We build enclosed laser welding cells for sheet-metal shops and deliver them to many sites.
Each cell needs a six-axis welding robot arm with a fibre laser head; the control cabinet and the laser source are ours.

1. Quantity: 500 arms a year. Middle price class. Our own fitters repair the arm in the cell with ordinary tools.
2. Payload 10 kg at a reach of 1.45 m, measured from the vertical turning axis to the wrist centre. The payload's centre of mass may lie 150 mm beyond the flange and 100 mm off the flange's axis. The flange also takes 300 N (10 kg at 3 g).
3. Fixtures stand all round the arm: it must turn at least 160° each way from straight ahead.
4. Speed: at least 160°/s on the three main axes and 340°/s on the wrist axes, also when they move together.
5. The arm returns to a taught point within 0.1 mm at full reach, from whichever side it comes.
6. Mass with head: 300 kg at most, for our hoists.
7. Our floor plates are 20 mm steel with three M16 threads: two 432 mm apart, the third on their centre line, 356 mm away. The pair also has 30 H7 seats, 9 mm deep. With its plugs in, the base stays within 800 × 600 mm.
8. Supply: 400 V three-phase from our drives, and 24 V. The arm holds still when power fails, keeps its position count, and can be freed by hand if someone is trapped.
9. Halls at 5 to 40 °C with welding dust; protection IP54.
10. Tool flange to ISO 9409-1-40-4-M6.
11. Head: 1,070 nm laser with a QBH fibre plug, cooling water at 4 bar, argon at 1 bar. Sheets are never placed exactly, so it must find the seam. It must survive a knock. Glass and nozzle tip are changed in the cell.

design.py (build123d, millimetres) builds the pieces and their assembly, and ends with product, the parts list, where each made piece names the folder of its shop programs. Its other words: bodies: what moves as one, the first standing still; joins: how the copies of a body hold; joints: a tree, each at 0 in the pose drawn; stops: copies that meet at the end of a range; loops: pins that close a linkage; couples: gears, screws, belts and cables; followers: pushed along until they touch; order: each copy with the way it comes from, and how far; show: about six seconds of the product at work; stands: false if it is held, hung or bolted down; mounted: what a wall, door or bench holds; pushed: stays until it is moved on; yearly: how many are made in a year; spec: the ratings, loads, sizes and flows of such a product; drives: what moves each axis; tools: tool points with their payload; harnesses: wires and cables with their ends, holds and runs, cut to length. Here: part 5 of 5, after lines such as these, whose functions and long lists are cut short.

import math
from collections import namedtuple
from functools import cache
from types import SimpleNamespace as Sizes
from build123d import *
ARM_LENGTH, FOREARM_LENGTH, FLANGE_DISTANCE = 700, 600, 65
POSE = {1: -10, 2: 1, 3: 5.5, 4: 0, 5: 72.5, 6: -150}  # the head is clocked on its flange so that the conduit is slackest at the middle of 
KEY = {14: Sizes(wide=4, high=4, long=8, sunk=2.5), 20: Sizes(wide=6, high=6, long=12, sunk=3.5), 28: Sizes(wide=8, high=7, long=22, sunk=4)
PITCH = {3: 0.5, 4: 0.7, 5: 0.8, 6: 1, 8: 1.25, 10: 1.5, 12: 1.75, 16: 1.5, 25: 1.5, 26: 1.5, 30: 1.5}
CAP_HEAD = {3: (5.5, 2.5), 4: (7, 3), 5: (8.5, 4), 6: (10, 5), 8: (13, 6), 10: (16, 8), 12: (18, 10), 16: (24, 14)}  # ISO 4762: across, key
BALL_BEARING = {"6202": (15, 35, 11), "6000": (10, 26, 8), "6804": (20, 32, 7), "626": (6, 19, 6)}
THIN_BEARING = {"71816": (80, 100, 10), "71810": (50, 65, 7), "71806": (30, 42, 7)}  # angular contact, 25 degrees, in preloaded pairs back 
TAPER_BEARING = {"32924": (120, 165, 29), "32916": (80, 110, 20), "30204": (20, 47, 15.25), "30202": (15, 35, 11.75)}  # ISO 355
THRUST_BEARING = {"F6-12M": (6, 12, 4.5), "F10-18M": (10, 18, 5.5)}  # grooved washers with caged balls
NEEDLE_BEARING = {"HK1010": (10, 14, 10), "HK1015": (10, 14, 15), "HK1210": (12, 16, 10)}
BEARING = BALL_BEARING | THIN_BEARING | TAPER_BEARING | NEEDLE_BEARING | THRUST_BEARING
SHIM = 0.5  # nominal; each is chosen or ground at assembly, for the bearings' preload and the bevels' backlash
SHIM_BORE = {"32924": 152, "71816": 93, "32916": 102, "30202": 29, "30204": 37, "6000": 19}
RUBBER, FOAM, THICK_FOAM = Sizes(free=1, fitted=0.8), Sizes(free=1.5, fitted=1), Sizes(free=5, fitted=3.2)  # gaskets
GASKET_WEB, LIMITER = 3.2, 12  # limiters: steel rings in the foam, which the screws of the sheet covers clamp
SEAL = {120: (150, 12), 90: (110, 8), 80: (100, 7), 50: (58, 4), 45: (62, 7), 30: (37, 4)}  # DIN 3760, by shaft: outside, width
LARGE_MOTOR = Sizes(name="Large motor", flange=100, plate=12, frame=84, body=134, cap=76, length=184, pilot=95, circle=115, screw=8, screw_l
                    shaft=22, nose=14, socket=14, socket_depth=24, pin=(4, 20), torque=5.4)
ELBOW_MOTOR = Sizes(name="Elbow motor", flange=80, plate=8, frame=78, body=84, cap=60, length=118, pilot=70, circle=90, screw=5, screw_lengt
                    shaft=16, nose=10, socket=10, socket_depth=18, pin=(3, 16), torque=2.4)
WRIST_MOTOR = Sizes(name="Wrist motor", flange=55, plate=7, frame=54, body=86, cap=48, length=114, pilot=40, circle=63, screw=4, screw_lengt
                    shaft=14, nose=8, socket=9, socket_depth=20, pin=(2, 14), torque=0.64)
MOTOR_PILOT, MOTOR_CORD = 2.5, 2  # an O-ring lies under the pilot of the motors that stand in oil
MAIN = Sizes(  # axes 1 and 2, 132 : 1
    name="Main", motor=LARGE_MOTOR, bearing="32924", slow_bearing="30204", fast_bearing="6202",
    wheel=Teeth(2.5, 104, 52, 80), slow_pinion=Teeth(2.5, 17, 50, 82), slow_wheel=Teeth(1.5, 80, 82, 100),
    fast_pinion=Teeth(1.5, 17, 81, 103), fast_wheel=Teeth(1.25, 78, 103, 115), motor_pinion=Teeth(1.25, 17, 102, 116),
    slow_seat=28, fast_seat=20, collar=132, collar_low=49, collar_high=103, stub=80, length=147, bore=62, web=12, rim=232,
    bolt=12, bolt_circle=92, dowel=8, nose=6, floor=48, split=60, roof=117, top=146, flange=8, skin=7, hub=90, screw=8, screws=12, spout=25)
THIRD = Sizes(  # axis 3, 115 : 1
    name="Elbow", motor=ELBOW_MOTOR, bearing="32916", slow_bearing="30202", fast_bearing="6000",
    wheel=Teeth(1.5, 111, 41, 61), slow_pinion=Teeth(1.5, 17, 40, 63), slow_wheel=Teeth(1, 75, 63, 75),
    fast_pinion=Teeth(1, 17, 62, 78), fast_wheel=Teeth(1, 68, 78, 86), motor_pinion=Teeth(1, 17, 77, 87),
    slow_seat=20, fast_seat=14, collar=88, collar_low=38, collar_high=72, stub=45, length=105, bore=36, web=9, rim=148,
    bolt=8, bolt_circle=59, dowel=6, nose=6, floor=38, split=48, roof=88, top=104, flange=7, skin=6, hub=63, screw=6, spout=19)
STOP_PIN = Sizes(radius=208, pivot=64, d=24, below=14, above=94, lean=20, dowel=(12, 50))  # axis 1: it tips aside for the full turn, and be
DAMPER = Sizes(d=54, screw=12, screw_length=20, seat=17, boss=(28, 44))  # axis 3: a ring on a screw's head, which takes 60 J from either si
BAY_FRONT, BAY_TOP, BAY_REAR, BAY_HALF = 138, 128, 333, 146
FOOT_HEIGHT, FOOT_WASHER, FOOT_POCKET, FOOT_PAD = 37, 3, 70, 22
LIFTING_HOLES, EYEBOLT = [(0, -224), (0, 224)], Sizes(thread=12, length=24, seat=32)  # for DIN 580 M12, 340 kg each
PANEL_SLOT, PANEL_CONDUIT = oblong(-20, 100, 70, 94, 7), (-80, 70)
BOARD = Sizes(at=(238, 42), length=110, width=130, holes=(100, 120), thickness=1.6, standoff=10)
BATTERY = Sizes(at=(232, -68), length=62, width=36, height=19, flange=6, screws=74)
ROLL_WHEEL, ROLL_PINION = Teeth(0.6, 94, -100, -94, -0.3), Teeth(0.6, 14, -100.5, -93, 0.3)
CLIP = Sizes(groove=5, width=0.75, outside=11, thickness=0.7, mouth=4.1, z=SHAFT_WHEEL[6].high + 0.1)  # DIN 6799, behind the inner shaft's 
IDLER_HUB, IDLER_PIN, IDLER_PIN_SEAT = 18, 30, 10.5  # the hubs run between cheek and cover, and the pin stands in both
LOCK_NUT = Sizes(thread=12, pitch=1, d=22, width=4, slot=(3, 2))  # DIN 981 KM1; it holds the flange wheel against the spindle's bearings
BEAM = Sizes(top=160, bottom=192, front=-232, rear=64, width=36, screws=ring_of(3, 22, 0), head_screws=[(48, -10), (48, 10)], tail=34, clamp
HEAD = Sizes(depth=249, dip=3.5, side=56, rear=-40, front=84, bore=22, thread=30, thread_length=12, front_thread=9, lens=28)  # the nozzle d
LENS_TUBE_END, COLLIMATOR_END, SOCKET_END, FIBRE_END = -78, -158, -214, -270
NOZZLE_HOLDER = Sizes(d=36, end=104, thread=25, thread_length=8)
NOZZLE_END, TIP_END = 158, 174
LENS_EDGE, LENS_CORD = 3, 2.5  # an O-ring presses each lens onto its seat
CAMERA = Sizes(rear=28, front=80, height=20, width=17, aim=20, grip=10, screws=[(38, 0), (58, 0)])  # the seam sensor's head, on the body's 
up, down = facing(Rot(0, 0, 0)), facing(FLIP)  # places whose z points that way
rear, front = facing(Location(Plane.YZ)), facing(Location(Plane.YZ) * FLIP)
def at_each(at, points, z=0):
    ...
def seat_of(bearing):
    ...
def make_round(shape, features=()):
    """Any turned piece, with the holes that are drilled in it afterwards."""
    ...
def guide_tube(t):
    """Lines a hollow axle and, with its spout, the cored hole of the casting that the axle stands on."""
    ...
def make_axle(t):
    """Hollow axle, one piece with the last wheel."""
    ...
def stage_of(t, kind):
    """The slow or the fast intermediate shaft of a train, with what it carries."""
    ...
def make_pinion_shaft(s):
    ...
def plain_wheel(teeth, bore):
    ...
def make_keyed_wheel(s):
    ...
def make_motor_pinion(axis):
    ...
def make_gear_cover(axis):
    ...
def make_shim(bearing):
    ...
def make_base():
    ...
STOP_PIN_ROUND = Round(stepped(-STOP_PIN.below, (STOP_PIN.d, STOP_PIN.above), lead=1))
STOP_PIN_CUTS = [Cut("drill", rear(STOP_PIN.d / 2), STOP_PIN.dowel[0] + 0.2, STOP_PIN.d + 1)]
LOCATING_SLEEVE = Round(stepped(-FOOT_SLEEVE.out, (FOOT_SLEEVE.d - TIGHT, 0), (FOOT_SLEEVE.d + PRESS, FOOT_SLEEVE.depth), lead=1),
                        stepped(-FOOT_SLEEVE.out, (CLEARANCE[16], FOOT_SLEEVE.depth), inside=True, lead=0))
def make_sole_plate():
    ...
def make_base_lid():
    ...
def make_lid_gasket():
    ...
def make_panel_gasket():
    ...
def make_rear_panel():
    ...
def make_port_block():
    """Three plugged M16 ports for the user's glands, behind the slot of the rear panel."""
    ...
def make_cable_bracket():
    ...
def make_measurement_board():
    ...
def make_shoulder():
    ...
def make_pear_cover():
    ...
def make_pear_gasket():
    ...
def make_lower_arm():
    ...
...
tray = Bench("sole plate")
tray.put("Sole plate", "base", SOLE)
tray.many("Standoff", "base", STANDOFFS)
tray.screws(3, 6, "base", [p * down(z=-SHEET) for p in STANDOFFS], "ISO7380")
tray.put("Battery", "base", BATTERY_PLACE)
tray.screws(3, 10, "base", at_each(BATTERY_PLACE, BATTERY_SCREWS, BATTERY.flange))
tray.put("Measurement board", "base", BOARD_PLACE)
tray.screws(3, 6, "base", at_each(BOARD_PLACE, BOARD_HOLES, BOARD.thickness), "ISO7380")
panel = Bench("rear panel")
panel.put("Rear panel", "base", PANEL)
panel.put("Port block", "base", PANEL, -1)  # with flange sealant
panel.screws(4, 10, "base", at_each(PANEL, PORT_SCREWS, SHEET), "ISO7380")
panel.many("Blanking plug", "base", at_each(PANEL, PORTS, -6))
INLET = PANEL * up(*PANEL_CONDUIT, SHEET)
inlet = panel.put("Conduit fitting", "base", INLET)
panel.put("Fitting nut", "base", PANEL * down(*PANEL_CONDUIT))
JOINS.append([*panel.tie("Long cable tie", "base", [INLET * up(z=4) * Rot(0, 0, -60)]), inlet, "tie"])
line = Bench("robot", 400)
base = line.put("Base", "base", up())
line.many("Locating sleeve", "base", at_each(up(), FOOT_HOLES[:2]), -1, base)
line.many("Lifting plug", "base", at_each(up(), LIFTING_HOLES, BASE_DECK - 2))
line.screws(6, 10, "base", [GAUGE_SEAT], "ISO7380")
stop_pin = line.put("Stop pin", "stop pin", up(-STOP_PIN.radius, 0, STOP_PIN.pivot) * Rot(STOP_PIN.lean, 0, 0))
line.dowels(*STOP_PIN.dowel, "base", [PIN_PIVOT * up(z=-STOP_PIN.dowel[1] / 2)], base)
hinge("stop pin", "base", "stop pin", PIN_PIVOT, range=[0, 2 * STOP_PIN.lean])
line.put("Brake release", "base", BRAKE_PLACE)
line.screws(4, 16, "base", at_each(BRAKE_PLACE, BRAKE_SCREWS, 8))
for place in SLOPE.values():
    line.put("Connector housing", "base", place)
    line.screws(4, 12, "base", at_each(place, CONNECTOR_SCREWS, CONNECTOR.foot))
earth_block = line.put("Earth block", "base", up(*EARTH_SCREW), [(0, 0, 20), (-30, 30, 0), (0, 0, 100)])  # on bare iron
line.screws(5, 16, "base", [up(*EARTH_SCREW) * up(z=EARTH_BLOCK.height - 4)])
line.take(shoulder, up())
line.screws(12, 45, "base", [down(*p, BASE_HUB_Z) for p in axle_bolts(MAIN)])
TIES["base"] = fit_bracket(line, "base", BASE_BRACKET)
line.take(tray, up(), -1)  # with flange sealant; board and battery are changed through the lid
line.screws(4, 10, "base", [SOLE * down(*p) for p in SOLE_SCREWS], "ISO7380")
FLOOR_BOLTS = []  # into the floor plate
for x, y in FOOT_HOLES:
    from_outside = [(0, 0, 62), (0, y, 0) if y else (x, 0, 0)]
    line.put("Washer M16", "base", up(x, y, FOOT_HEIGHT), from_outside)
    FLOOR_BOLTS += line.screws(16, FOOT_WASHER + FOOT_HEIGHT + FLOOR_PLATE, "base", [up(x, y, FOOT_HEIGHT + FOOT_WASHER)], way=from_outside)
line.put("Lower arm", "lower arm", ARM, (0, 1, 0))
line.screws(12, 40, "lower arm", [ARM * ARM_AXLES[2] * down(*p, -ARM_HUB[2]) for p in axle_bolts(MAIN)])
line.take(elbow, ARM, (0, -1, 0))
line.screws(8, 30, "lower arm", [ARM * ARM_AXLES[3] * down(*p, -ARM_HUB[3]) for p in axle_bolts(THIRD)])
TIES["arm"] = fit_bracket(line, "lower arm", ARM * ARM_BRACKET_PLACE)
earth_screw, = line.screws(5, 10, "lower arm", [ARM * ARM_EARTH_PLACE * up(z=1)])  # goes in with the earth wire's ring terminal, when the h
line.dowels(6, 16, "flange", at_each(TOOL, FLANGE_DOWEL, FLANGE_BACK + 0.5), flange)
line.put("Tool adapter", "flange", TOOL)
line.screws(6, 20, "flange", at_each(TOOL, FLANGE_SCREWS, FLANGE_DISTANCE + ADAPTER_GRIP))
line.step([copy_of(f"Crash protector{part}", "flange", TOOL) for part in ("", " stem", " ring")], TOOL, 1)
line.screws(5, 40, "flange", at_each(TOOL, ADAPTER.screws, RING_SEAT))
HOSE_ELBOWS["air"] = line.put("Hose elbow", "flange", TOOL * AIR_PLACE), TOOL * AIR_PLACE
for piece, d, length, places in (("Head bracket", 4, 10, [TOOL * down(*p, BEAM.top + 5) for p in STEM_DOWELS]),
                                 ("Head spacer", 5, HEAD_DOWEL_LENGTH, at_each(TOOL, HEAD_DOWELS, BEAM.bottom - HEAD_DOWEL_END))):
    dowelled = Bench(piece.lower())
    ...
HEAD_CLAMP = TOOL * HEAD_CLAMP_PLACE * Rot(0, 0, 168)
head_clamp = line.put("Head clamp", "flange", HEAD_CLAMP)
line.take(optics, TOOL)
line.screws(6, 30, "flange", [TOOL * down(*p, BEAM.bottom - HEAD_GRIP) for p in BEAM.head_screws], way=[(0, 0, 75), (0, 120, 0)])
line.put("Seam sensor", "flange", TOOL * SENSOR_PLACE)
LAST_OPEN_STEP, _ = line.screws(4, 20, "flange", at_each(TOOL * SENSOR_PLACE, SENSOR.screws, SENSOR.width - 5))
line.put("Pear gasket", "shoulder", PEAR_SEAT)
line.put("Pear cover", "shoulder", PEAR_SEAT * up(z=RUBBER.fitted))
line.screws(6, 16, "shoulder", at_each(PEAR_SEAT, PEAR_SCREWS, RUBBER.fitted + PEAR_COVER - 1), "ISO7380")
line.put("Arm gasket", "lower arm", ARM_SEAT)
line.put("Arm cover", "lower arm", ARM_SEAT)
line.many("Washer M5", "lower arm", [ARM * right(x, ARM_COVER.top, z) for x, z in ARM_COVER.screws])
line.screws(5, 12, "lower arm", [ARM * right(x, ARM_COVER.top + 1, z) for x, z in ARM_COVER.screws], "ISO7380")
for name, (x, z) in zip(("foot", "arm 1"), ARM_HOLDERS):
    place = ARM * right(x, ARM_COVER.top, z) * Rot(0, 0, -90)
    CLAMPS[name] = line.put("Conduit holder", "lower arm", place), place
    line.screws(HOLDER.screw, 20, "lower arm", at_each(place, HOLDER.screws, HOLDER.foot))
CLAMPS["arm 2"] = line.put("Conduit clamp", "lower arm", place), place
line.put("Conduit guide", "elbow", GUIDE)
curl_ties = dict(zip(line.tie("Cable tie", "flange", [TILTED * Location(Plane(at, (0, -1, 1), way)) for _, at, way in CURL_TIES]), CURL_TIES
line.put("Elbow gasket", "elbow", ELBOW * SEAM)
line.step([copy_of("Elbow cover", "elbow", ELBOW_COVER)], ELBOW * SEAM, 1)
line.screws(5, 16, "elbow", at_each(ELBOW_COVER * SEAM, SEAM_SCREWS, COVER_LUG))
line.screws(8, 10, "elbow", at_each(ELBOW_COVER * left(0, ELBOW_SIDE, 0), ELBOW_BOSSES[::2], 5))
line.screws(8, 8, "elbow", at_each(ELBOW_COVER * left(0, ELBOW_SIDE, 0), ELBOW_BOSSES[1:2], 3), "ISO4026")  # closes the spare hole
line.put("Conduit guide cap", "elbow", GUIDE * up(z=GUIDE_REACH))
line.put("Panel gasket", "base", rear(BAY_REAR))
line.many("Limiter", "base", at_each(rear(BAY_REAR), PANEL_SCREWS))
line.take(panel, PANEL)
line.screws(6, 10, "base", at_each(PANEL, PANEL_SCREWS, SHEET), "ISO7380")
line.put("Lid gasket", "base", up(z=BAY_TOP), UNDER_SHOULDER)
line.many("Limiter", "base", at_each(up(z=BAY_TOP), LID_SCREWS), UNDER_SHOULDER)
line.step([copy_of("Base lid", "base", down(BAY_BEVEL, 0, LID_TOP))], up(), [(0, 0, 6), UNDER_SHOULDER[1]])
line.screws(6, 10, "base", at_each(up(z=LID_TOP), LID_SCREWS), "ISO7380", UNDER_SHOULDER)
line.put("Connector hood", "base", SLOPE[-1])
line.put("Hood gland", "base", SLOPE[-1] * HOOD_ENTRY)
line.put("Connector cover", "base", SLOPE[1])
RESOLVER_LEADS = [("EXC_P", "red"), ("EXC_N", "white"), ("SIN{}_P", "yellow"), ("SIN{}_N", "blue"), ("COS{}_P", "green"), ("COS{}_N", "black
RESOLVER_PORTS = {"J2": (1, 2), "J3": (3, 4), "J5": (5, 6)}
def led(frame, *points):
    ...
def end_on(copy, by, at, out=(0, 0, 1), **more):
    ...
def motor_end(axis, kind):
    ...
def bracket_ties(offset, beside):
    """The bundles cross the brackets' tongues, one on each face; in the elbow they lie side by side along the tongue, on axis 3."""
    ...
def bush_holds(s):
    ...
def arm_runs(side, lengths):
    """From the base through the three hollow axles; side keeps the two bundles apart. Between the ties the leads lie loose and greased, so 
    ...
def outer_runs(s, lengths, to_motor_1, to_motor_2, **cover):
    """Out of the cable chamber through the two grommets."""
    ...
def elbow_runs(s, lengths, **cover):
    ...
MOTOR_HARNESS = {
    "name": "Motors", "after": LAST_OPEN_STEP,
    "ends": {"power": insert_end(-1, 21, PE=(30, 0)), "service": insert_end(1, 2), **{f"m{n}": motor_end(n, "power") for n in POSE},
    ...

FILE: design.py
RESOLVER_HARNESS = {  # each screen is earthed at the board, through its standoffs
    "name": "Resolvers", "after": LAST_OPEN_STEP,
    "ends": {**{ref: {"board": "Measurement board-1", "ref": ref, "keyed": "numbered sleeve"} for ref in RESOLVER_PORTS}, **{f"m{n}": motor_end(n, "resolver") for n in POSE}},
    "holds": {**bracket_ties(-6.8, 5.6), **bush_holds(-4)},
    "runs": [["J2", 140, "base"], ["J3", 115, "base"], ["J5", 105, "base"], *arm_runs(-1, (495, 515, 882)),
             *outer_runs(-4, (275, 225, 255, 245), [(84, 76, 400), (110, 30, 460)], [(-192, -40, 280), (-204, -96, 232)]), *elbow_runs(-6, (110, 105, 98, 255))],
    "cables": [{"kind": "grey 3x2x0.08 screened robot cable", "d": 3.5, "from": ref, "to": f"m{n}",
                "cores": [[net.format(n), str(len(RESOLVER_LEADS) * j + k), str(k), colour, 0.05] for k, (net, colour) in enumerate(RESOLVER_LEADS, 1)]}
               for ref, axes in RESOLVER_PORTS.items() for j, n in enumerate(axes)]}

BATTERY_HARNESS = {
    "name": "Battery", "after": LAST_OPEN_STEP,
    "ends": {"cells": end_on("Battery-1", "lead", BATTERY_PLACE * up(0, 0, BATTERY.height), row=[0, 1, 0], pitch=2.5), "J4": {"board": "Measurement board-1", "ref": "J4"}},
    "runs": [{"via": ["cells", 220, "J4"], "cover": "twisted"}],
    "wires": [["VBAT", "cells.1", "J4.1", "AWG24 red", 0.05], ["GND", "cells.2", "J4.2", "AWG24 black", 0.05]]}

SIGNAL_HARNESS = {
    "name": "Signal", "after": LAST_OPEN_STEP,
    "ends": {"J1": {"board": "Measurement board-1", "ref": "J1", "fitted_in_place": True},
             "cabinet": {"by": "open", "at": point(up(BAY_REAR + 68, PANEL_CONDUIT[0], 65)), "out": [-0.96, 0, 0.28]}},
    "holds": {"inlet": {"by": inlet, "at": point(INLET, 0, 0, 18), "along": [1, 0, 0], "after": "@rear panel"}},
    "runs": [["J1", 290, *led(up(), (270, 40, 84), (275, -60, 74)), "inlet"], {"via": ["inlet", 46, "cabinet"], "cover": f"conduit {SIGNAL_CONDUIT}"}],
    "cables": [{"kind": "2x2x0.25 screened cable", "d": 4.7, "from": "cabinet", "to": "J1",
                "cores": [["+24V", "1", "1", "brown", 0.4], ["GND", "2", "2", "white", 0.4], ["DATA_A", "3", "3", "green", 0.05], ["DATA_B", "4", "4", "yellow", 0.05]]}]}

# The conduit comes from the laser source, which stands beside the robot, in a free bow to the foot of the lower arm. That bow belongs to the site, and is left out
HOSES = {"water out": "red", "water in": "blue", "gas": "blue", "air": "blue"}
HOSE_ENDS = {name: end_on(copy, "fitting", at * rear(*HOSE_MOUTH)) for name, (copy, at) in HOSE_ELBOWS.items()}
DRESS_PACK = {
    "name": "Dress pack", "after": list(curl_ties)[-1],
    "ends": {"source": {"by": "open", "body": "lower arm", "at": point(CLAMPS["foot"][1], -60, 0, CLAMP_REACH), "out": direction(CLAMPS["foot"][1], 1, 0, 0)},
             **{name: HOSE_ENDS[name] for name in HOSES},
             "fibre": end_on(fibre_plug, "mould", OPTICS * down(z=FIBRE_END)), "switch": end_on("Crash protector-1", "lead", TOOL * SWITCH_LEAD),
             "sensor": end_on("Seam sensor-1", "lead", TOOL * SENSOR_PLACE * front(-SENSOR.length / 2, -16, SENSOR.width / 2))},
    "holds": {**{name: {"by": copy, "at": point(at, 0, 0, CLAMP_REACH), "along": direction(at, 1, 0, 0)} for name, (copy, at) in CLAMPS.items()},
              "head": {"by": head_clamp, "at": point(HEAD_CLAMP, 0, 0, HEAD_CLAMP_REACH), "along": direction(HEAD_CLAMP, 1, 0, 0)},
              **{tie: {"by": tie, "at": point(TILTED, *at), "along": direction(TILTED, *way)} for tie, (_, at, way) in curl_ties.items()},
              "mouth": {"at": point(TILTED, -116, -50, -283), "along": direction(TILTED, 10, -3, 1)}},
    "runs": [{"via": ["source", 60, "foot", 260, "arm 1", 264, "arm 2",
                      2180, *led(ELBOW, (-65, 310, 200), (-105, 355, 420), (-90, 330, 590), (-55, 235, 655), (-40, 135, 600), (-50, 80, 450), (-85, 75, 270), (-125, 85, 140)), point(GUIDE, 0, 0, GUIDE_REACH),
                      *led(ELBOW, (-220, 100, 5), (-300, 102, -42), (-405, 102, -53), (-570, 86, -59), (-734, 35, -58)), "head",
                      *[step for tie, (length, *_) in curl_ties.items() for step in (length, tie)], 92, "mouth"], "cover": f"conduit {CONDUIT}"},
             [list(curl_ties)[-1], 246, *led(TILTED, (-140, -56, -262), (-100, -52, -250), (-43, -48, -222)), "water out"],
             ["mouth", 242, *led(TILTED, (-40, -62, -256), (10, -58, -216)), "air"],
             ["head", 345, *led(TILTED, (-305, 62, -152), (-350, 78, -162), (-381, 71, -192), (-378, 44, -225), (-345, 17, -240)), "fibre"],
             ["head", 265, *led(TILTED, (-262, 10, -165), (-250, -24, -194), (-200, -30, -202)), "sensor"], ["head", 325, *led(TILTED, (-262, 46, -165), (-235, 44, -190), (-90, 36, -160)), "switch"],
             ["head", 125, *led(TILTED, (-262, 12, -160), (-262, -16, -190)), "water in"],
             ["head", 490, *led(TILTED, (-268, 44, -168), (-244, 50, -205), (-60, 56, -262), (40, 62, -284)), "gas"]],
    "cables": [{"kind": "black armoured laser fibre", "d": 7, "from": "source", "to": "fibre"},
               *[{"kind": f"{name} robot cable", "d": 4, "from": "source", "to": name, "amps": 0.3} for name in ("sensor", "switch")],
               *[{"kind": f"{colour} PU hose 6x4", "d": 6, "from": "source", "to": name} for name, colour in HOSES.items()]]}

WATER_LINK = {  # the water cools the fibre plug first, and then the head body
    "name": "Water link", "ends": {name: HOSE_ENDS[name] for name in ("plug out", "body in")},
    "runs": [["plug out", 245, point(TILTED, -120, 36, -214), "body in"]],
    "cables": [{"kind": "blue PU hose 6x4", "d": 6, "from": "plug out", "to": "body in"}]}

SENSOR_LINK = {
    "name": "Sensor link",
    "ends": {"camera": end_on("Seam sensor head-1", "lead", OPTICS * down((HEAD.side + CAMERA.width) / 2, 0, CAMERA.rear)),
             "box": end_on("Seam sensor-1", "lead", TOOL * SENSOR_PLACE * down(0, -19))},
    "runs": [["camera", 175, *led(TILTED, (-24, 48, -244), (-58, 38, -203)), "box"]],
    "cables": [{"kind": "sensor robot cable", "d": 4, "from": "camera", "to": "box", "amps": 0.2}]}

HARNESSES = [MOTOR_HARNESS, RESOLVER_HARNESS, BATTERY_HARNESS, SIGNAL_HARNESS, DRESS_PACK, WATER_LINK, SENSOR_LINK]

# ================================================================ parts list

WHITE = "#eeede9 paint"
GEAR_STEEL, IRON, CAST_ALLOY, ALLOY = "case-hardening steel 16MnCr5", "cast iron", "aluminium A356", "aluminium 6061-T6"


def made(material, finish, *names, **more):
    return {name: {"folder": name.lower().replace(" ", "_"), "material": material, "finish": finish, **more} for name in names}


def bought(name, material, finish, grams, **more):
    return {"bought": name, "material": material, "finish": finish, "grams": grams, **more}


def thread(male, d, start, end, pitch=None):
    return {"male": male, "d": d, "pitch": pitch or PITCH[d], "from": start if isinstance(start, list) else [0, 0, start], "to": end if isinstance(end, list) else [0, 0, end]}


def tapped(at, d, depth):
    return thread(False, d, *([round(v, 4) for v in (at * up(z=z)).position] for z in (0, -depth)))


def barrel_threads(low, high):
    return [thread(False, HEAD.thread, low, low + HEAD.thread_length + 2), thread(True, HEAD.thread, high, high + HEAD.thread_length)]


O_RINGS = [(m.pilot - 2 * MOTOR_CORD, MOTOR_CORD) for m in (LARGE_MOTOR, ELBOW_MOTOR)] + [(HEAD.lens - 2 * LENS_CORD, LENS_CORD)]
MOTOR_NAMES = {"Large motor": ("AC servo motor 400 V 1.5 kW 5.4 N m, to 4500 rpm, frame 100, hollow shaft with cross hole and oil seal, with resolver, 24 V holding brake of 8 N m and angled plugs", 5200, 1300),
               "Elbow motor": ("AC servo motor 400 V 750 W 2.4 N m, to 5000 rpm, frame 80, hollow shaft with cross hole and oil seal, with resolver and 24 V holding brake of 2.4 N m", 2400, 600),
               "Wrist motor": ("AC servo motor 400 V 200 W 0.64 N m, to 6000 rpm, frame 55, hollow shaft with cross hole, with resolver and 24 V holding brake of 1 N m", 1050, 250)}
BEARING_GRAMS = {"32924": (620, 1160), "32916": (200, 350), "30204": (40, 80), "30202": (18, 36), "71816": (70, 80), "71810": (24, 27), "71806": (12, 13),
                 "6202": (26, 19), "6000": (11, 8), "6804": (10, 8), "626": (5, 3), "F6-12M": (0.8, 1.4), "F10-18M": (2.1, 3.3)}
BEARING_KIND = {**dict.fromkeys(TAPER_BEARING, "taper roller bearing {}"), **dict.fromkeys(THIN_BEARING, "angular contact ball bearing {} AC"), **dict.fromkeys(BALL_BEARING, "deep groove ball bearing {} C3"),
                **dict.fromkeys(THRUST_BEARING, "thrust ball bearing {}")}
CONNECTOR_NAME = "heavy-duty connector 16B, 40 poles 10 A 500 V: bulkhead housing with hood and gland, or cover"
GUIDE_NAME = "split trumpet guide for conduit size 21, with M8 stud"
PROTECTOR_NAME = "pneumatic crash protector, size 80, 6 to 25 N m at 1.5 to 6 bar, self-resetting, with 24 V switch and lead"
PIECES = {
    **made(IRON, WHITE, "Base"), **made("ductile iron", WHITE, "Gear cover 1", "Gear cover 2", "Shoulder", "Lower arm", "Forearm tube"),
    **made(CAST_ALLOY, WHITE, "Pear cover", "Elbow housing", "Elbow cover", "Gear cover 3", "Forearm bearing housing", "Wrist fork", "Cheek cover"),
    **made("ABS", "#eeede9 plastic", "Arm cover"), **made("stainless spring steel 301", "stainless steel", "Shim 165", "Shim 110", "Shim 100", "Shim 35", "Trunnion shim"),
    **made("foam", "#dcdcd8 rubber", "Lid gasket", "Panel gasket", "Arm gasket"), **made("rubber NBR", "#b4b4b0 rubber", "Pear gasket", "Elbow gasket"),
    **made("steel DC01", WHITE, "Base lid", "Rear panel"), **made("steel DC01", "black paint", "Sole plate"), **made("steel DC01", "zinc steel", "Cable bracket"),
    **made("acetal (POM)", "black plastic", "Main guide tube", "Elbow guide tube", "Port block"), **made("FR4", "green plastic", "Measurement board"),
    **made(GEAR_STEEL, "ground steel", *[f"{t.name} {part}" for t in (MAIN, THIRD) for part in ("axle", "slow shaft", "slow wheel", "fast shaft", "fast wheel")],
           *[f"Motor pinion {n}" for n in POSE], "Forearm wheel", "Roll shaft", "Roll wheel", *BEVELS,
           "Right cross shaft", "Left cross shaft", "Idler", "Tilt wheel"),
    **made("alloy steel 42CrMo4", "steel", "Shaft wheel 5", "Shaft wheel 6", "Turn wheel"),  # cut from tempered bar, so that their hexagons keep their size
    **made("steel C45", "ground steel", "Outer drive shaft", "Inner drive shaft"),  # the inner shaft is induction-hardened to 58 HRC where the needles run on it
    **made("steel C45", "ground steel", "Bearing spacer", "Locating sleeve"),
    **made("steel C45", "zinc steel", "Stop pin"),
    **made("alloy steel 42CrMo4", "ground steel", "Trunnion"), **made("alloy steel 42CrMo4", "blackened steel", "Tool flange"),
    **made("alloy steel 42CrMo4", "ground steel", "Flange spindle", threads=[thread(True, LOCK_NUT.thread, SPINDLE_SEAT, SPINDLE_END, LOCK_NUT.pitch)]),
    **made("steel C45", "nickel", "Tilt body", "Seal cap"),
    **made(ALLOY, "aluminium", "Tool adapter", "Head spacer"), **made(ALLOY, "#1e1e20 anodised aluminium", "Head bracket"),
    **made(ALLOY, "#a39c9a anodised aluminium", "Head body", threads=[thread(False, HEAD.thread, HEAD.rear, HEAD.rear + HEAD.thread_length + 2), thread(False, HEAD.thread, HEAD.front, HEAD.front - HEAD.front_thread - 2)]),
    **made(ALLOY, "aluminium", "Lens tube", threads=barrel_threads(LENS_TUBE_END, HEAD.rear)),
    **made(ALLOY, "#2b4fc4 anodised aluminium", "Collimator", threads=barrel_threads(COLLIMATOR_END, LENS_TUBE_END)), **made(ALLOY, "#2b4fc4 anodised aluminium", "Glass drawer"),
    **made("brass C360", "brass", "Nozzle holder", threads=[thread(True, HEAD.thread, HEAD.front, HEAD.front - HEAD.front_thread), thread(False, NOZZLE_HOLDER.thread, NOZZLE_HOLDER.end, HOLDER_FLOOR)]),
    **made("brass C360", "chrome", "Nozzle", threads=[thread(True, NOZZLE_HOLDER.thread, NOZZLE_HOLDER.end, NOZZLE_HOLDER.end - NOZZLE_HOLDER.thread_length), thread(False, TIP_THREAD, NOZZLE_END, NOZZLE_END - 10)]),
    **made("copper", "copper", "Nozzle tip", threads=[thread(True, TIP_THREAD, NOZZLE_END, NOZZLE_END - TIP.spigot)]),
    **FASTENERS,
    **{piece: bought(name, "aluminium", WHITE if piece == LARGE_MOTOR.name else "black paint", grams) for piece, (name, grams, _) in MOTOR_NAMES.items()},
    **{piece + " rotor": bought(name, "steel", "steel", grams) for piece, (name, _, grams) in MOTOR_NAMES.items()},
    "Motor plug": bought(MOTOR_NAMES[LARGE_MOTOR.name][0], "zinc", WHITE, 70),
    **{f"Bearing {name} {race} ring": bought((BEARING_KIND[name] + ", {} x {} x {}").format(name, *BEARING[name]), "bearing steel 100Cr6", "ground steel", grams)
       for name, pair in BEARING_GRAMS.items() for race, grams in zip(("outer", "inner"), pair)},
    **{f"Needle bearing {name}": bought("drawn cup needle bearing {}, {} x {} x {}".format(name, *BEARING[name]), "bearing steel 100Cr6", "bright steel", grams) for name, grams in zip(NEEDLE_BEARING, (4, 6, 5))},
    "Diamond pin": bought("diamond locating pin 6 x 16, shank m6, head e8, steel", "hardened steel, 60 HRC", "ground steel", 3),
    "Idler pin": bought(f"hardened dowel pin 10 m6 x {IDLER_PIN}, steel, ISO 8734", "hardened steel, 60 HRC", "ground steel", 18),
    **{f"Shim {BEARING[name][1]}": bought(f"shim ring {SHIM_BORE[name]} x {BEARING[name][1]} x {SHIM}, steel, DIN 988", "steel", "steel", grams) for name, grams in (("30204", 2.5), ("6000", 1))},
    "Bevel shim": bought(f"shim ring 6 x 12 x {SHIM}, steel, DIN 988", "steel", "steel", 0.3),
    **{f"Key {k.wide}x{k.long}": bought(f"parallel key DIN6885 A {k.wide} x {k.high} x {k.long}, steel C45", "steel C45", "steel", grams) for k, grams in zip(KEY.values(), (0.9, 3, 9))},
    **{"Spring pin {}x{}".format(*m.pin): bought("slotted spring pin ISO 8752 {} x {}, heavy duty".format(*m.pin), "spring steel", "blackened steel", grams)
       for m, grams in ((LARGE_MOTOR, 1.2), (ELBOW_MOTOR, 0.5), (WRIST_MOTOR, 0.2))},
    "Limiter": bought("shim ring 6 x 12 x 1, steel, DIN 988", "steel", "steel", 0.7),
    **{f"O-ring {bore:g}": {"bought": f"ORING {bore:g}x{cord}"} for bore, cord in O_RINGS},
    **{f"Seal {d}": bought(f"rotary shaft seal {d} x {SEAL[d][0]} x {SEAL[d][1]}, type A, FKM", "rubber FKM", "black rubber", grams) for d, grams in zip(SEAL, (150, 85, 46, 6, 22, 3))},
    "Oil plug": bought("screw plug DIN908 M16x1.5 with captive seal", "mild steel S235", "zinc steel", 22, threads=[thread(True, 16, 0, -PLUG_LENGTH)]),
    "Blanking plug": bought("blanking plug M16x1.5, polyamide", "PA6", "black plastic", 3, threads=[thread(True, 16, 0, -PLUG_LENGTH)]),
    "Side plug": bought("screw plug DIN908 M26x1.5 with captive seal", "mild steel S235", "blackened steel", 55, threads=[thread(True, 26, 0, -PLUG_LENGTH)]),
    "Lifting plug": bought("thread protection plug M12, polyamide", "PA6", "black plastic", 2, threads=[thread(True, EYEBOLT.thread, 0, -PLUG_LENGTH)]),
    "Damper": bought("polyurethane buffer ring 54 x 12, 90 Shore A, for an 18 mm pin", "TPU", "black rubber", 29),
    "Bumper": bought("polyurethane buffer block 75 x 56 x 24, 90 Shore A, bonded to a steel strike plate and a steel foot for two M6", "TPU", "#e6dcd6 plastic", 275),
    "Earth block": bought("earth terminal block, 8 ways to 2.5 mm2, for one M5 screw", "brass", "brass", 50),
    **{name: {**bought(f"cable tie 3.6 x {length}, nylon, 180 N", "PA6", "white plastic", length / 200), "flexible": True} for name, length in (("Cable tie", 140), ("Long cable tie", 200))},
    "Lock nut": bought("slotted lock nut KM1, M12x1, DIN 981", "steel", "blackened steel", 7, threads=[thread(False, LOCK_NUT.thread, 0, LOCK_NUT.width, LOCK_NUT.pitch)]),
    "E-clip": {"bought": f"DIN6799 {CLIP.groove}", "finish": "blackened steel"},
    "Washer M5": bought("large washer ISO7093 M5, 15 x 1", "steel", "zinc steel", 1), "Washer M16": {"bought": "ISO7089 M16", "finish": "blackened steel"},
    "Standoff": bought("hexagon standoff M3 x 10, tapped through", "brass", "brass", 2, threads=[thread(False, 3, 0, BOARD.standoff)]),
    "Battery": bought("lithium backup battery 7.2 V, two primary AA cells with fuse and blocking diode in a flanged holder with leads", "ABS", "black plastic", 55),
    "Brake release": bought("brake release unit 24 V 5 A, six numbered push buttons in a flat case, one for each brake, with two supply inputs behind diodes, and a diode from the common brake feed to each brake's output", "PA6", "black plastic", 70),
    "Connector housing": bought(CONNECTOR_NAME, "aluminium", "#9ba4b5 paint", 260), "Connector hood": bought(CONNECTOR_NAME, "aluminium", "#9ba4b5 paint", 330),
    "Connector cover": bought(CONNECTOR_NAME, "aluminium", "#9ba4b5 paint", 90), "Hood gland": bought(CONNECTOR_NAME, "brass", "nickel", 60),
    "Grommet": bought("rubber cable bush for a 22 mm hole, two bores 5 and 3.4", "rubber NBR", "black rubber", 7),
    "Conduit fitting": bought("conduit fitting M25x1.5 for size 23, with cable strain relief", "PA6", "black plastic", 18, threads=[thread(True, 25, 0, -11)]),
    "Fitting nut": bought("gland lock nut M25x1.5", "PA6", "black plastic", 3, threads=[thread(False, 25, 0, 6)]),
    "Conduit clamp": bought("conduit clamp for size 21, with M8 stud", "PA6", "black plastic", 22, threads=[thread(True, 8, 0, -CLAMP_STUD)]),
    "Conduit holder": bought("aluminium conduit holder for size 21, hinged, with a foot for two M6", "aluminium", "#1e1e20 anodised aluminium", 58),
    "Head clamp": bought("aluminium conduit clamp for size 21, low, with cable strain relief and M8 stud", "aluminium", "#1e1e20 anodised aluminium", 35, threads=[thread(True, 8, 0, -CLAMP_STUD)]),
    "Conduit guide cap": bought(GUIDE_NAME, "PA6", "black plastic", 65),
    "Conduit guide": bought(GUIDE_NAME, "PA6", "black plastic", 70, threads=[thread(True, 8, 0, -GUIDE_STUD)]),
    "Focus lens": bought("fused silica lens 28, f 200, coated for 1070 nm", "glass", "clear", 5), "Collimating lens": bought("fused silica lens 28, f 100, coated for 1070 nm", "glass", "clear", 5),
    "Cover glass": bought("fused silica window 28 x 3", "glass", "clear", 4),
    "Fibre plug": bought("QBH laser fibre plug, water-cooled", "stainless steel 304", "stainless steel", 160, threads=[tapped(at, 5, 6) for at in PLUG_WATER_PLACES]),
    "Fibre receiver": bought("QBH receiver M30x1.5, with bayonet, lock ring, dust seal and interlock contacts", "aluminium", "aluminium", 130, threads=barrel_threads(SOCKET_END, COLLIMATOR_END)[1:]),
    "Crash protector": bought(PROTECTOR_NAME, "aluminium", "#8c8078 anodised aluminium", 230, threads=[tapped(AIR_PLACE, 5, 6)]),
    "Crash protector ring": bought(PROTECTOR_NAME, "aluminium", "#d9941e anodised aluminium", 110),
    "Crash protector stem": bought(PROTECTOR_NAME, "steel", "nickel", 300, threads=[tapped(at, 6, 15) for at in at_each(up(), BEAM.screws, BEAM.top)]),
    "Hose elbow": bought("push-in elbow M5 for 6 mm hose, with sealing ring", "brass", "nickel", 9, threads=[thread(True, 5, 0, -4)]),
    "Seam sensor": bought("laser seam sensor 24 V, evaluation unit", "aluminium", "#1e1e20 anodised aluminium", 120),
    "Seam sensor head": bought("laser seam sensor 24 V, camera head for 100 mm stand-off", "aluminium", "#8c8078 anodised aluminium", 45),
}


def copies(piece, shape):
    return [at * shape for at in PLACES[piece]]


def hose_port(name):
    _, at = HOSE_ELBOWS[name]
    return point(at * rear(*HOSE_MOUTH), 0, 0, -3)


def pose(*angles, seconds=1.2):
    return {"move": {f"axis {n}": angle for n, angle in zip(POSE, angles)}, "seconds": seconds}


if __name__ == "__main__":
    assembly = Compound(children=[
        *copies("Base", make_base()),  # Base
        *copies("Sole plate", make_sole_plate()),  # Sole plate
        *copies("Base lid", make_base_lid()),  # Base lid
        *copies("Rear panel", make_rear_panel()),  # Rear panel
        *copies("Port block", make_port_block()),  # Port block
        *copies("Measurement board", make_measurement_board()),  # Measurement board
        *copies("Cable bracket", make_cable_bracket()),  # Cable bracket
        *copies("Main guide tube", make_round(guide_tube(MAIN))),  # Main guide tube
        *copies("Elbow guide tube", make_round(guide_tube(THIRD))),  # Elbow guide tube
        *copies("Stop pin", make_round(STOP_PIN_ROUND, STOP_PIN_CUTS)),  # Stop pin
        *copies("Locating sleeve", make_round(LOCATING_SLEEVE)),  # Locating sleeve
        *copies("Shoulder", make_shoulder()),  # Shoulder
        *copies("Pear cover", make_pear_cover()),  # Pear cover
        *copies("Lower arm", make_lower_arm()),  # Lower arm
        *copies("Arm cover", make_arm_cover()),  # Arm cover
        *copies("Elbow housing", make_elbow_housing()),  # Elbow housing
        *copies("Elbow cover", make_elbow_cover()),  # Elbow cover
        *copies("Forearm bearing housing", make_nose()),  # Forearm bearing housing
        *copies("Gear cover 1", make_gear_cover(1)),  # Gear cover 1
        *copies("Gear cover 2", make_gear_cover(2)),  # Gear cover 2
        *copies("Gear cover 3", make_gear_cover(3)),  # Gear cover 3
        *copies("Main axle", make_axle(MAIN)),  # Main axle
        *copies("Main slow shaft", make_pinion_shaft(stage_of(MAIN, "slow"))),  # Main slow shaft
        *copies("Main slow wheel", make_keyed_wheel(stage_of(MAIN, "slow"))),  # Main slow wheel
        *copies("Main fast shaft", make_pinion_shaft(stage_of(MAIN, "fast"))),  # Main fast shaft
        *copies("Main fast wheel", make_keyed_wheel(stage_of(MAIN, "fast"))),  # Main fast wheel
        *copies("Elbow axle", make_axle(THIRD)),  # Elbow axle
        *copies("Elbow slow shaft", make_pinion_shaft(stage_of(THIRD, "slow"))),  # Elbow slow shaft
        *copies("Elbow slow wheel", make_keyed_wheel(stage_of(THIRD, "slow"))),  # Elbow slow wheel
        *copies("Elbow fast shaft", make_pinion_shaft(stage_of(THIRD, "fast"))),  # Elbow fast shaft
        *copies("Elbow fast wheel", make_keyed_wheel(stage_of(THIRD, "fast"))),  # Elbow fast wheel
        *copies("Motor pinion 1", make_motor_pinion(1)),  # Motor pinion 1
        *copies("Motor pinion 2", make_motor_pinion(2)),  # Motor pinion 2
        *copies("Motor pinion 3", make_motor_pinion(3)),  # Motor pinion 3
        *copies("Motor pinion 4", make_motor_pinion(4)),  # Motor pinion 4
        *copies("Motor pinion 5", make_motor_pinion(5)),  # Motor pinion 5
        *copies("Motor pinion 6", make_motor_pinion(6)),  # Motor pinion 6
        *copies("Forearm tube", make_forearm_tube()),  # Forearm tube
        *copies("Forearm wheel", make_round(TUBE_GEAR, TUBE_GEAR_CUTS)),  # Forearm wheel
        *copies("Roll shaft", make_round(ROLL_PINION_SHAFT)),  # Roll shaft
        *copies("Roll wheel", make_round(plain_wheel(ROLL_WHEEL, ROLL_SEAT))),  # Roll wheel
        *copies("Shaft wheel 5", make_round(shaft_wheel(5))),  # Shaft wheel 5
        *copies("Shaft wheel 6", make_round(shaft_wheel(6))),  # Shaft wheel 6
        *copies("Outer drive shaft", make_drive_shaft(5)),  # Outer drive shaft
        *copies("Inner drive shaft", make_drive_shaft(6)),  # Inner drive shaft
        *copies("Outer shaft mitre", make_bevel(BEVELS["Outer shaft mitre"])),  # Outer shaft mitre
        *copies("Right cross mitre", make_bevel(BEVELS["Right cross mitre"])),  # Right cross mitre
        *copies("Inner shaft mitre", make_bevel(BEVELS["Inner shaft mitre"])),  # Inner shaft mitre
        *copies("Left cross mitre", make_bevel(BEVELS["Left cross mitre"])),  # Left cross mitre
        *copies("Flange pinion", make_bevel(BEVELS["Flange pinion"])),  # Flange pinion
        *copies("Flange wheel", make_bevel(BEVELS["Flange wheel"])),  # Flange wheel
        *copies("Wrist fork", make_wrist_fork()),  # Wrist fork
        *copies("Cheek cover", make_cheek_cover()),  # Cheek cover
        *copies("Right cross shaft", make_right_cross_shaft()),  # Right cross shaft
        *copies("Left cross shaft", make_round(cross_shaft(6))),  # Left cross shaft

        *copies("Idler", make_round(IDLER_GEAR)),  # Idler
        *copies("Tilt wheel", make_round(TILT_WHEEL, TILT_WHEEL_CUTS)),  # Tilt wheel
        *copies("Turn wheel", make_round(TURN_WHEEL, TURN_WHEEL_CUTS)),  # Turn wheel
        *copies("Trunnion", make_round(TRUNNION, TRUNNION_CUTS)),  # Trunnion
        *copies("Trunnion shim", make_trunnion_shim()),  # Trunnion shim
        *copies("Tilt body", make_tilt_body()),  # Tilt body
        *copies("Flange spindle", make_round(SPINDLE, SPINDLE_CUTS)),  # Flange spindle
        *copies("Bearing spacer", make_round(BEARING_SPACER)),  # Bearing spacer
        *copies("Seal cap", make_round(SEAL_CAP, SEAL_CAP_CUTS)),  # Seal cap
        *copies("Tool flange", make_round(TOOL_FLANGE, TOOL_FLANGE_CUTS)),  # Tool flange
        *copies("Tool adapter", make_round(TOOL_ADAPTER, TOOL_ADAPTER_CUTS)),  # Tool adapter
        *copies("Head bracket", make_head_bracket()),  # Head bracket
        *copies("Head spacer", make_head_spacer()),  # Head spacer
        *copies("Head body", make_head_body()),  # Head body
        *copies("Glass drawer", make_drawer()),  # Glass drawer
        *copies("Lens tube", make_round(LENS_TUBE)),  # Lens tube
        *copies("Collimator", make_round(COLLIMATOR)),  # Collimator
        *copies("Nozzle holder", make_round(NOZZLE_COLLAR, NOZZLE_COLLAR_CUTS)),  # Nozzle holder
        *copies("Nozzle", make_round(NOZZLE)),  # Nozzle
        *copies("Nozzle tip", make_round(NOZZLE_TIP)),  # Nozzle tip
        *copies("Large motor", make_motor(LARGE_MOTOR)),  # Large motor
        *copies("Large motor rotor", make_rotor(LARGE_MOTOR)),  # Large motor rotor
        *copies("Elbow motor", make_motor(ELBOW_MOTOR)),  # Elbow motor
        *copies("Elbow motor rotor", make_rotor(ELBOW_MOTOR)),  # Elbow motor rotor
        *copies("Wrist motor", make_motor(WRIST_MOTOR)),  # Wrist motor
        *copies("Wrist motor rotor", make_rotor(WRIST_MOTOR)),  # Wrist motor rotor
        *copies("Motor plug", make_motor_plug()),  # Motor plug
        *copies("Needle bearing HK1010", make_needle_bearing("HK1010")),  # Needle bearing HK1010
        *copies("Needle bearing HK1015", make_needle_bearing("HK1015")),  # Needle bearing HK1015
        *copies("Needle bearing HK1210", make_needle_bearing("HK1210")),  # Needle bearing HK1210
        *copies("Oil plug", make_screw_plug(16)),  # Oil plug
        *copies("Blanking plug", make_screw_plug(16)),  # Blanking plug
        *copies("Side plug", make_screw_plug(26)),  # Side plug
        *copies("Lifting plug", make_screw_plug(EYEBOLT.thread, 10)),  # Lifting plug
        *copies("Damper", make_ring(CAP_HEAD[DAMPER.screw][0] - 0.6, DAMPER.d, DAMPER.screw)),  # Damper
        *copies("Bumper", make_bumper()),  # Bumper
        *copies("Earth block", make_earth_block()),  # Earth block
        *copies("Diamond pin", make_diamond_pin(6, 16, 9)),  # Diamond pin
        *copies("Idler pin", make_dowel(seat_of("HK1015") + 0.008, IDLER_PIN)),  # Idler pin
        *copies("Bevel shim", make_ring(6.1, 12, SHIM, 0)),  # Bevel shim
        *copies("Limiter", make_ring(6.1, LIMITER, FOAM.fitted, 0)),  # Limiter
        *copies("Cable tie", make_cable_tie(CONDUIT_OUTSIDE)),  # Cable tie
        *copies("Long cable tie", make_cable_tie(FITTING_BODY)),  # Long cable tie
        *copies("Lock nut", make_lock_nut()),  # Lock nut
        *copies("E-clip", make_e_clip()),  # E-clip
        *copies("Washer M5", make_ring(5.3, 15, 1, 0)),  # Washer M5
        *copies("Washer M16", make_ring(17, 30, FOOT_WASHER, 0)),  # Washer M16
        *copies("Focus lens", make_lens(0.5)),  # Focus lens
        *copies("Collimating lens", make_lens(1)),  # Collimating lens
        *copies("Cover glass", make_lens(0)),  # Cover glass
        *copies("Grommet", make_grommet()),  # Grommet
        *copies("Conduit guide", make_conduit_guide()),  # Conduit guide
        *copies("Conduit guide cap", make_guide_cap()),  # Conduit guide cap
        *copies("Hose elbow", make_hose_elbow()),  # Hose elbow
        *copies("Fibre plug", make_fibre_plug()),  # Fibre plug
        *copies("Fibre receiver", make_fibre_receiver()),  # Fibre receiver
        *copies("Crash protector", make_protector()),  # Crash protector
        *copies("Crash protector ring", make_protector_ring()),  # Crash protector ring
        *copies("Crash protector stem", make_protector_stem()),  # Crash protector stem
        *copies("Standoff", make_standoff()),  # Standoff
        *copies("Battery", make_battery()),  # Battery
        *copies("Conduit fitting", make_conduit_fitting()),  # Conduit fitting
        *copies("Fitting nut", make_fitting_nut()),  # Fitting nut
        *copies("Brake release", make_brake_release()),  # Brake release
        *copies("Connector housing", make_connector_housing()),  # Connector housing
        *copies("Seam sensor", make_seam_sensor()),  # Seam sensor
        *copies("Seam sensor head", make_sensor_head()),  # Seam sensor head
        *copies("Pear gasket", make_pear_gasket()),  # Pear gasket
        *copies("Arm gasket", make_arm_gasket()),  # Arm gasket
        *copies("Conduit clamp", make_conduit_clamp(CLAMP_REACH)),  # Conduit clamp
        *copies("Conduit holder", make_conduit_holder()),  # Conduit holder
        *copies("Head clamp", make_conduit_clamp(HEAD_CLAMP_REACH)),  # Head clamp
        *copies("Elbow gasket", make_elbow_gasket()),  # Elbow gasket
        *copies("Panel gasket", make_panel_gasket()),  # Panel gasket
        *copies("Lid gasket", make_lid_gasket()),  # Lid gasket
        *copies("Connector hood", make_connector_hood()),  # Connector hood
        *copies("Hood gland", make_hood_gland()),  # Hood gland
        *copies("Connector cover", make_connector_cover()),  # Connector cover
        *copies("Bearing 30204 inner ring", make_bearing_ring("30204", inner=True)),  # Bearing 30204 inner ring
        *copies("Bearing 30204 outer ring", make_bearing_ring("30204", inner=False)),  # Bearing 30204 outer ring
        *copies("Bearing 32916 inner ring", make_bearing_ring("32916", inner=True)),  # Bearing 32916 inner ring
        *copies("Bearing 32916 outer ring", make_bearing_ring("32916", inner=False)),  # Bearing 32916 outer ring
        *copies("Bearing 32924 inner ring", make_bearing_ring("32924", inner=True)),  # Bearing 32924 inner ring
        *copies("Bearing 32924 outer ring", make_bearing_ring("32924", inner=False)),  # Bearing 32924 outer ring
        *copies("Bearing 6000 inner ring", make_bearing_ring("6000", inner=True)),  # Bearing 6000 inner ring
        *copies("Bearing 6000 outer ring", make_bearing_ring("6000", inner=False)),  # Bearing 6000 outer ring
        *copies("Bearing 71806 inner ring", make_bearing_ring("71806", inner=True)),  # Bearing 71806 inner ring
        *copies("Bearing 71806 outer ring", make_bearing_ring("71806", inner=False)),  # Bearing 71806 outer ring
        *copies("Bearing 71816 inner ring", make_bearing_ring("71816", inner=True)),  # Bearing 71816 inner ring
        *copies("Bearing 71816 outer ring", make_bearing_ring("71816", inner=False)),  # Bearing 71816 outer ring
        *copies("Bearing 6202 inner ring", make_bearing_ring("6202", inner=True)),  # Bearing 6202 inner ring
        *copies("Bearing 6202 outer ring", make_bearing_ring("6202", inner=False)),  # Bearing 6202 outer ring
        *copies("Bearing 626 inner ring", make_bearing_ring("626", inner=True)),  # Bearing 626 inner ring
        *copies("Bearing 626 outer ring", make_bearing_ring("626", inner=False)),  # Bearing 626 outer ring
        *copies("Bearing 6804 inner ring", make_bearing_ring("6804", inner=True)),  # Bearing 6804 inner ring
        *copies("Bearing 6804 outer ring", make_bearing_ring("6804", inner=False)),  # Bearing 6804 outer ring
        *copies("Bearing 30202 inner ring", make_bearing_ring("30202", inner=True)),  # Bearing 30202 inner ring
        *copies("Bearing 30202 outer ring", make_bearing_ring("30202", inner=False)),  # Bearing 30202 outer ring
        *copies("Bearing 71810 inner ring", make_bearing_ring("71810", inner=True)),  # Bearing 71810 inner ring
        *copies("Bearing 71810 outer ring", make_bearing_ring("71810", inner=False)),  # Bearing 71810 outer ring
        *copies("Bearing F6-12M inner ring", make_bearing_ring("F6-12M", inner=True)),  # Bearing F6-12M inner ring
        *copies("Bearing F6-12M outer ring", make_bearing_ring("F6-12M", inner=False)),  # Bearing F6-12M outer ring
        *copies("Bearing F10-18M inner ring", make_bearing_ring("F10-18M", inner=True)),  # Bearing F10-18M inner ring
        *copies("Bearing F10-18M outer ring", make_bearing_ring("F10-18M", inner=False)),  # Bearing F10-18M outer ring
        *copies("Button screw M3x6", make_screw("ISO7380", 3, 6)),  # Button screw M3x6
        *copies("Button screw M4x10", make_screw("ISO7380", 4, 10)),  # Button screw M4x10
        *copies("Button screw M5x10", make_screw("ISO7380", 5, 10)),  # Button screw M5x10
        *copies("Button screw M5x12", make_screw("ISO7380", 5, 12)),  # Button screw M5x12
        *copies("Button screw M6x10", make_screw("ISO7380", 6, 10)),  # Button screw M6x10
        *copies("Button screw M6x16", make_screw("ISO7380", 6, 16)),  # Button screw M6x16
        *copies("Cap screw M12x20", make_screw("ISO4762", 12, 20)),  # Cap screw M12x20
        *copies("Cap screw M12x40", make_screw("ISO4762", 12, 40)),  # Cap screw M12x40
        *copies("Cap screw M12x45", make_screw("ISO4762", 12, 45)),  # Cap screw M12x45
        *copies("Cap screw M16x60", make_screw("ISO4762", 16, 60)),  # Cap screw M16x60
        *copies("Cap screw M3x10", make_screw("ISO4762", 3, 10)),  # Cap screw M3x10
        *copies("Cap screw M4x12", make_screw("ISO4762", 4, 12)),  # Cap screw M4x12
        *copies("Cap screw M4x16", make_screw("ISO4762", 4, 16)),  # Cap screw M4x16
        *copies("Cap screw M4x20", make_screw("ISO4762", 4, 20)),  # Cap screw M4x20
        *copies("Cap screw M4x25", make_screw("ISO4762", 4, 25)),  # Cap screw M4x25
        *copies("Cap screw M5x10", make_screw("ISO4762", 5, 10)),  # Cap screw M5x10
        *copies("Cap screw M5x16", make_screw("ISO4762", 5, 16)),  # Cap screw M5x16
        *copies("Cap screw M5x40", make_screw("ISO4762", 5, 40)),  # Cap screw M5x40
        *copies("Cap screw M6x20", make_screw("ISO4762", 6, 20)),  # Cap screw M6x20
        *copies("Cap screw M6x25", make_screw("ISO4762", 6, 25)),  # Cap screw M6x25
        *copies("Cap screw M6x30", make_screw("ISO4762", 6, 30)),  # Cap screw M6x30
        *copies("Cap screw M8x10", make_screw("ISO4762", 8, 10)),  # Cap screw M8x10
        *copies("Cap screw M8x20", make_screw("ISO4762", 8, 20)),  # Cap screw M8x20
        *copies("Cap screw M8x25", make_screw("ISO4762", 8, 25)),  # Cap screw M8x25
        *copies("Cap screw M8x30", make_screw("ISO4762", 8, 30)),  # Cap screw M8x30
        *copies("Dowel 4x10", make_dowel(4, 10)),  # Dowel 4x10
        *copies("Dowel 5x10", make_dowel(5, 10)),  # Dowel 5x10
        *copies("Dowel 5x20", make_dowel(5, 20)),  # Dowel 5x20
        *copies("Dowel 6x16", make_dowel(6, 16)),  # Dowel 6x16
        *copies("Dowel 8x16", make_dowel(8, 16)),  # Dowel 8x16
        *copies("Dowel 12x50", make_dowel(12, 50)),  # Dowel 12x50
        *copies("Key 4x8", make_key(KEY[14])),  # Key 4x8
        *copies("Key 6x12", make_key(KEY[20])),  # Key 6x12
        *copies("Key 8x22", make_key(KEY[28])),  # Key 8x22
        *copies("Spring pin 2x14", make_spring_pin(*WRIST_MOTOR.pin)),  # Spring pin 2x14
        *copies("Spring pin 3x16", make_spring_pin(*ELBOW_MOTOR.pin)),  # Spring pin 3x16
        *copies("Spring pin 4x20", make_spring_pin(*LARGE_MOTOR.pin)),  # Spring pin 4x20
        *copies("O-ring 23", make_o_ring(*O_RINGS[2])),  # O-ring 23
        *copies("O-ring 66", make_o_ring(*O_RINGS[1])),  # O-ring 66
        *copies("O-ring 91", make_o_ring(*O_RINGS[0])),  # O-ring 91
        *copies("Seal 120", make_seal(120)),  # Seal 120
        *copies("Seal 30", make_seal(30)),  # Seal 30
        *copies("Seal 45", make_seal(45)),  # Seal 45
        *copies("Seal 50", make_seal(50)),  # Seal 50
        *copies("Seal 80", make_seal(80)),  # Seal 80
        *copies("Seal 90", make_seal(90)),  # Seal 90
        *copies("Set screw M8x8", make_screw("ISO4026", 8, 8)),  # Set screw M8x8
        *copies("Shim 100", make_shim("71816")),  # Shim 100
        *copies("Shim 110", make_shim("32916")),  # Shim 110
        *copies("Shim 165", make_shim("32924")),  # Shim 165
        *copies("Shim 26", make_shim("6000")),  # Shim 26
        *copies("Shim 35", make_shim("30202")),  # Shim 35
        *copies("Shim 47", make_shim("30204")),  # Shim 47
    ])

product = {
    "name": "Six-axis welding robot arm",
    "yearly": 500,
    "pieces": PIECES,
    "bodies": BODIES,
    "joins": JOINS,
    "joints": JOINTS,
    "couples": COUPLES,
    "loops": LOOPS,
    "followers": [{"joint": "stop pin", "between": [stop_pin, "Gear cover 1-1"], "pushed": True}],
    "stops": [{"joint": "stop pin", "at": end, "between": [stop_pin, base]} for end in (0, 2 * STOP_PIN.lean)],
    "drives": sorted(DRIVES, key=lambda drive: drive["joint"]),
    "tools": [{"on": flange, "at": point(TOOL, 0, 0, FLANGE_DISTANCE), "payload_kg": 10}],
    "harnesses": HARNESSES,
    "order": line.steps,
    "show": [pose(35, 25, 10, 0, -114, 0), pose(-15, 25, 10, 0, -114, 0, seconds=1.6), pose(-40, 10, 5, 50, -120, -45), pose(0, -10, -15, -20, -40, 40), pose(0, 0, 0, 0, 0, 0)],
    "stands": False,
    "mounted": ["Base-1", *FLOOR_BOLTS],
    "spec": {"grams": 254000,  # 250 kg for the arm; the head's 4 kg are an estimate
             "ip": 54, "volts": 400, "mates": [[flange, "PCD 40"]], "loads": [{"on": flange, "newtons": 300, "way": [0, 0, -1], "at": point(TOOL, 0, 0, FLANGE_DISTANCE)}],  # 10 kg at 3 g
             "flows": [{"of": "water", "bar": 4, "in": hose_port("water in"), "out": hose_port("plug out"), "bore": 2},
                       {"of": "water", "bar": 4, "in": hose_port("body in"), "out": hose_port("water out"), "bore": 2},
                       {"of": "argon", "bar": 1, "in": hose_port("gas"), "out": point(OPTICS, 0, 0, TIP_END - 2), "bore": 2}]},
}
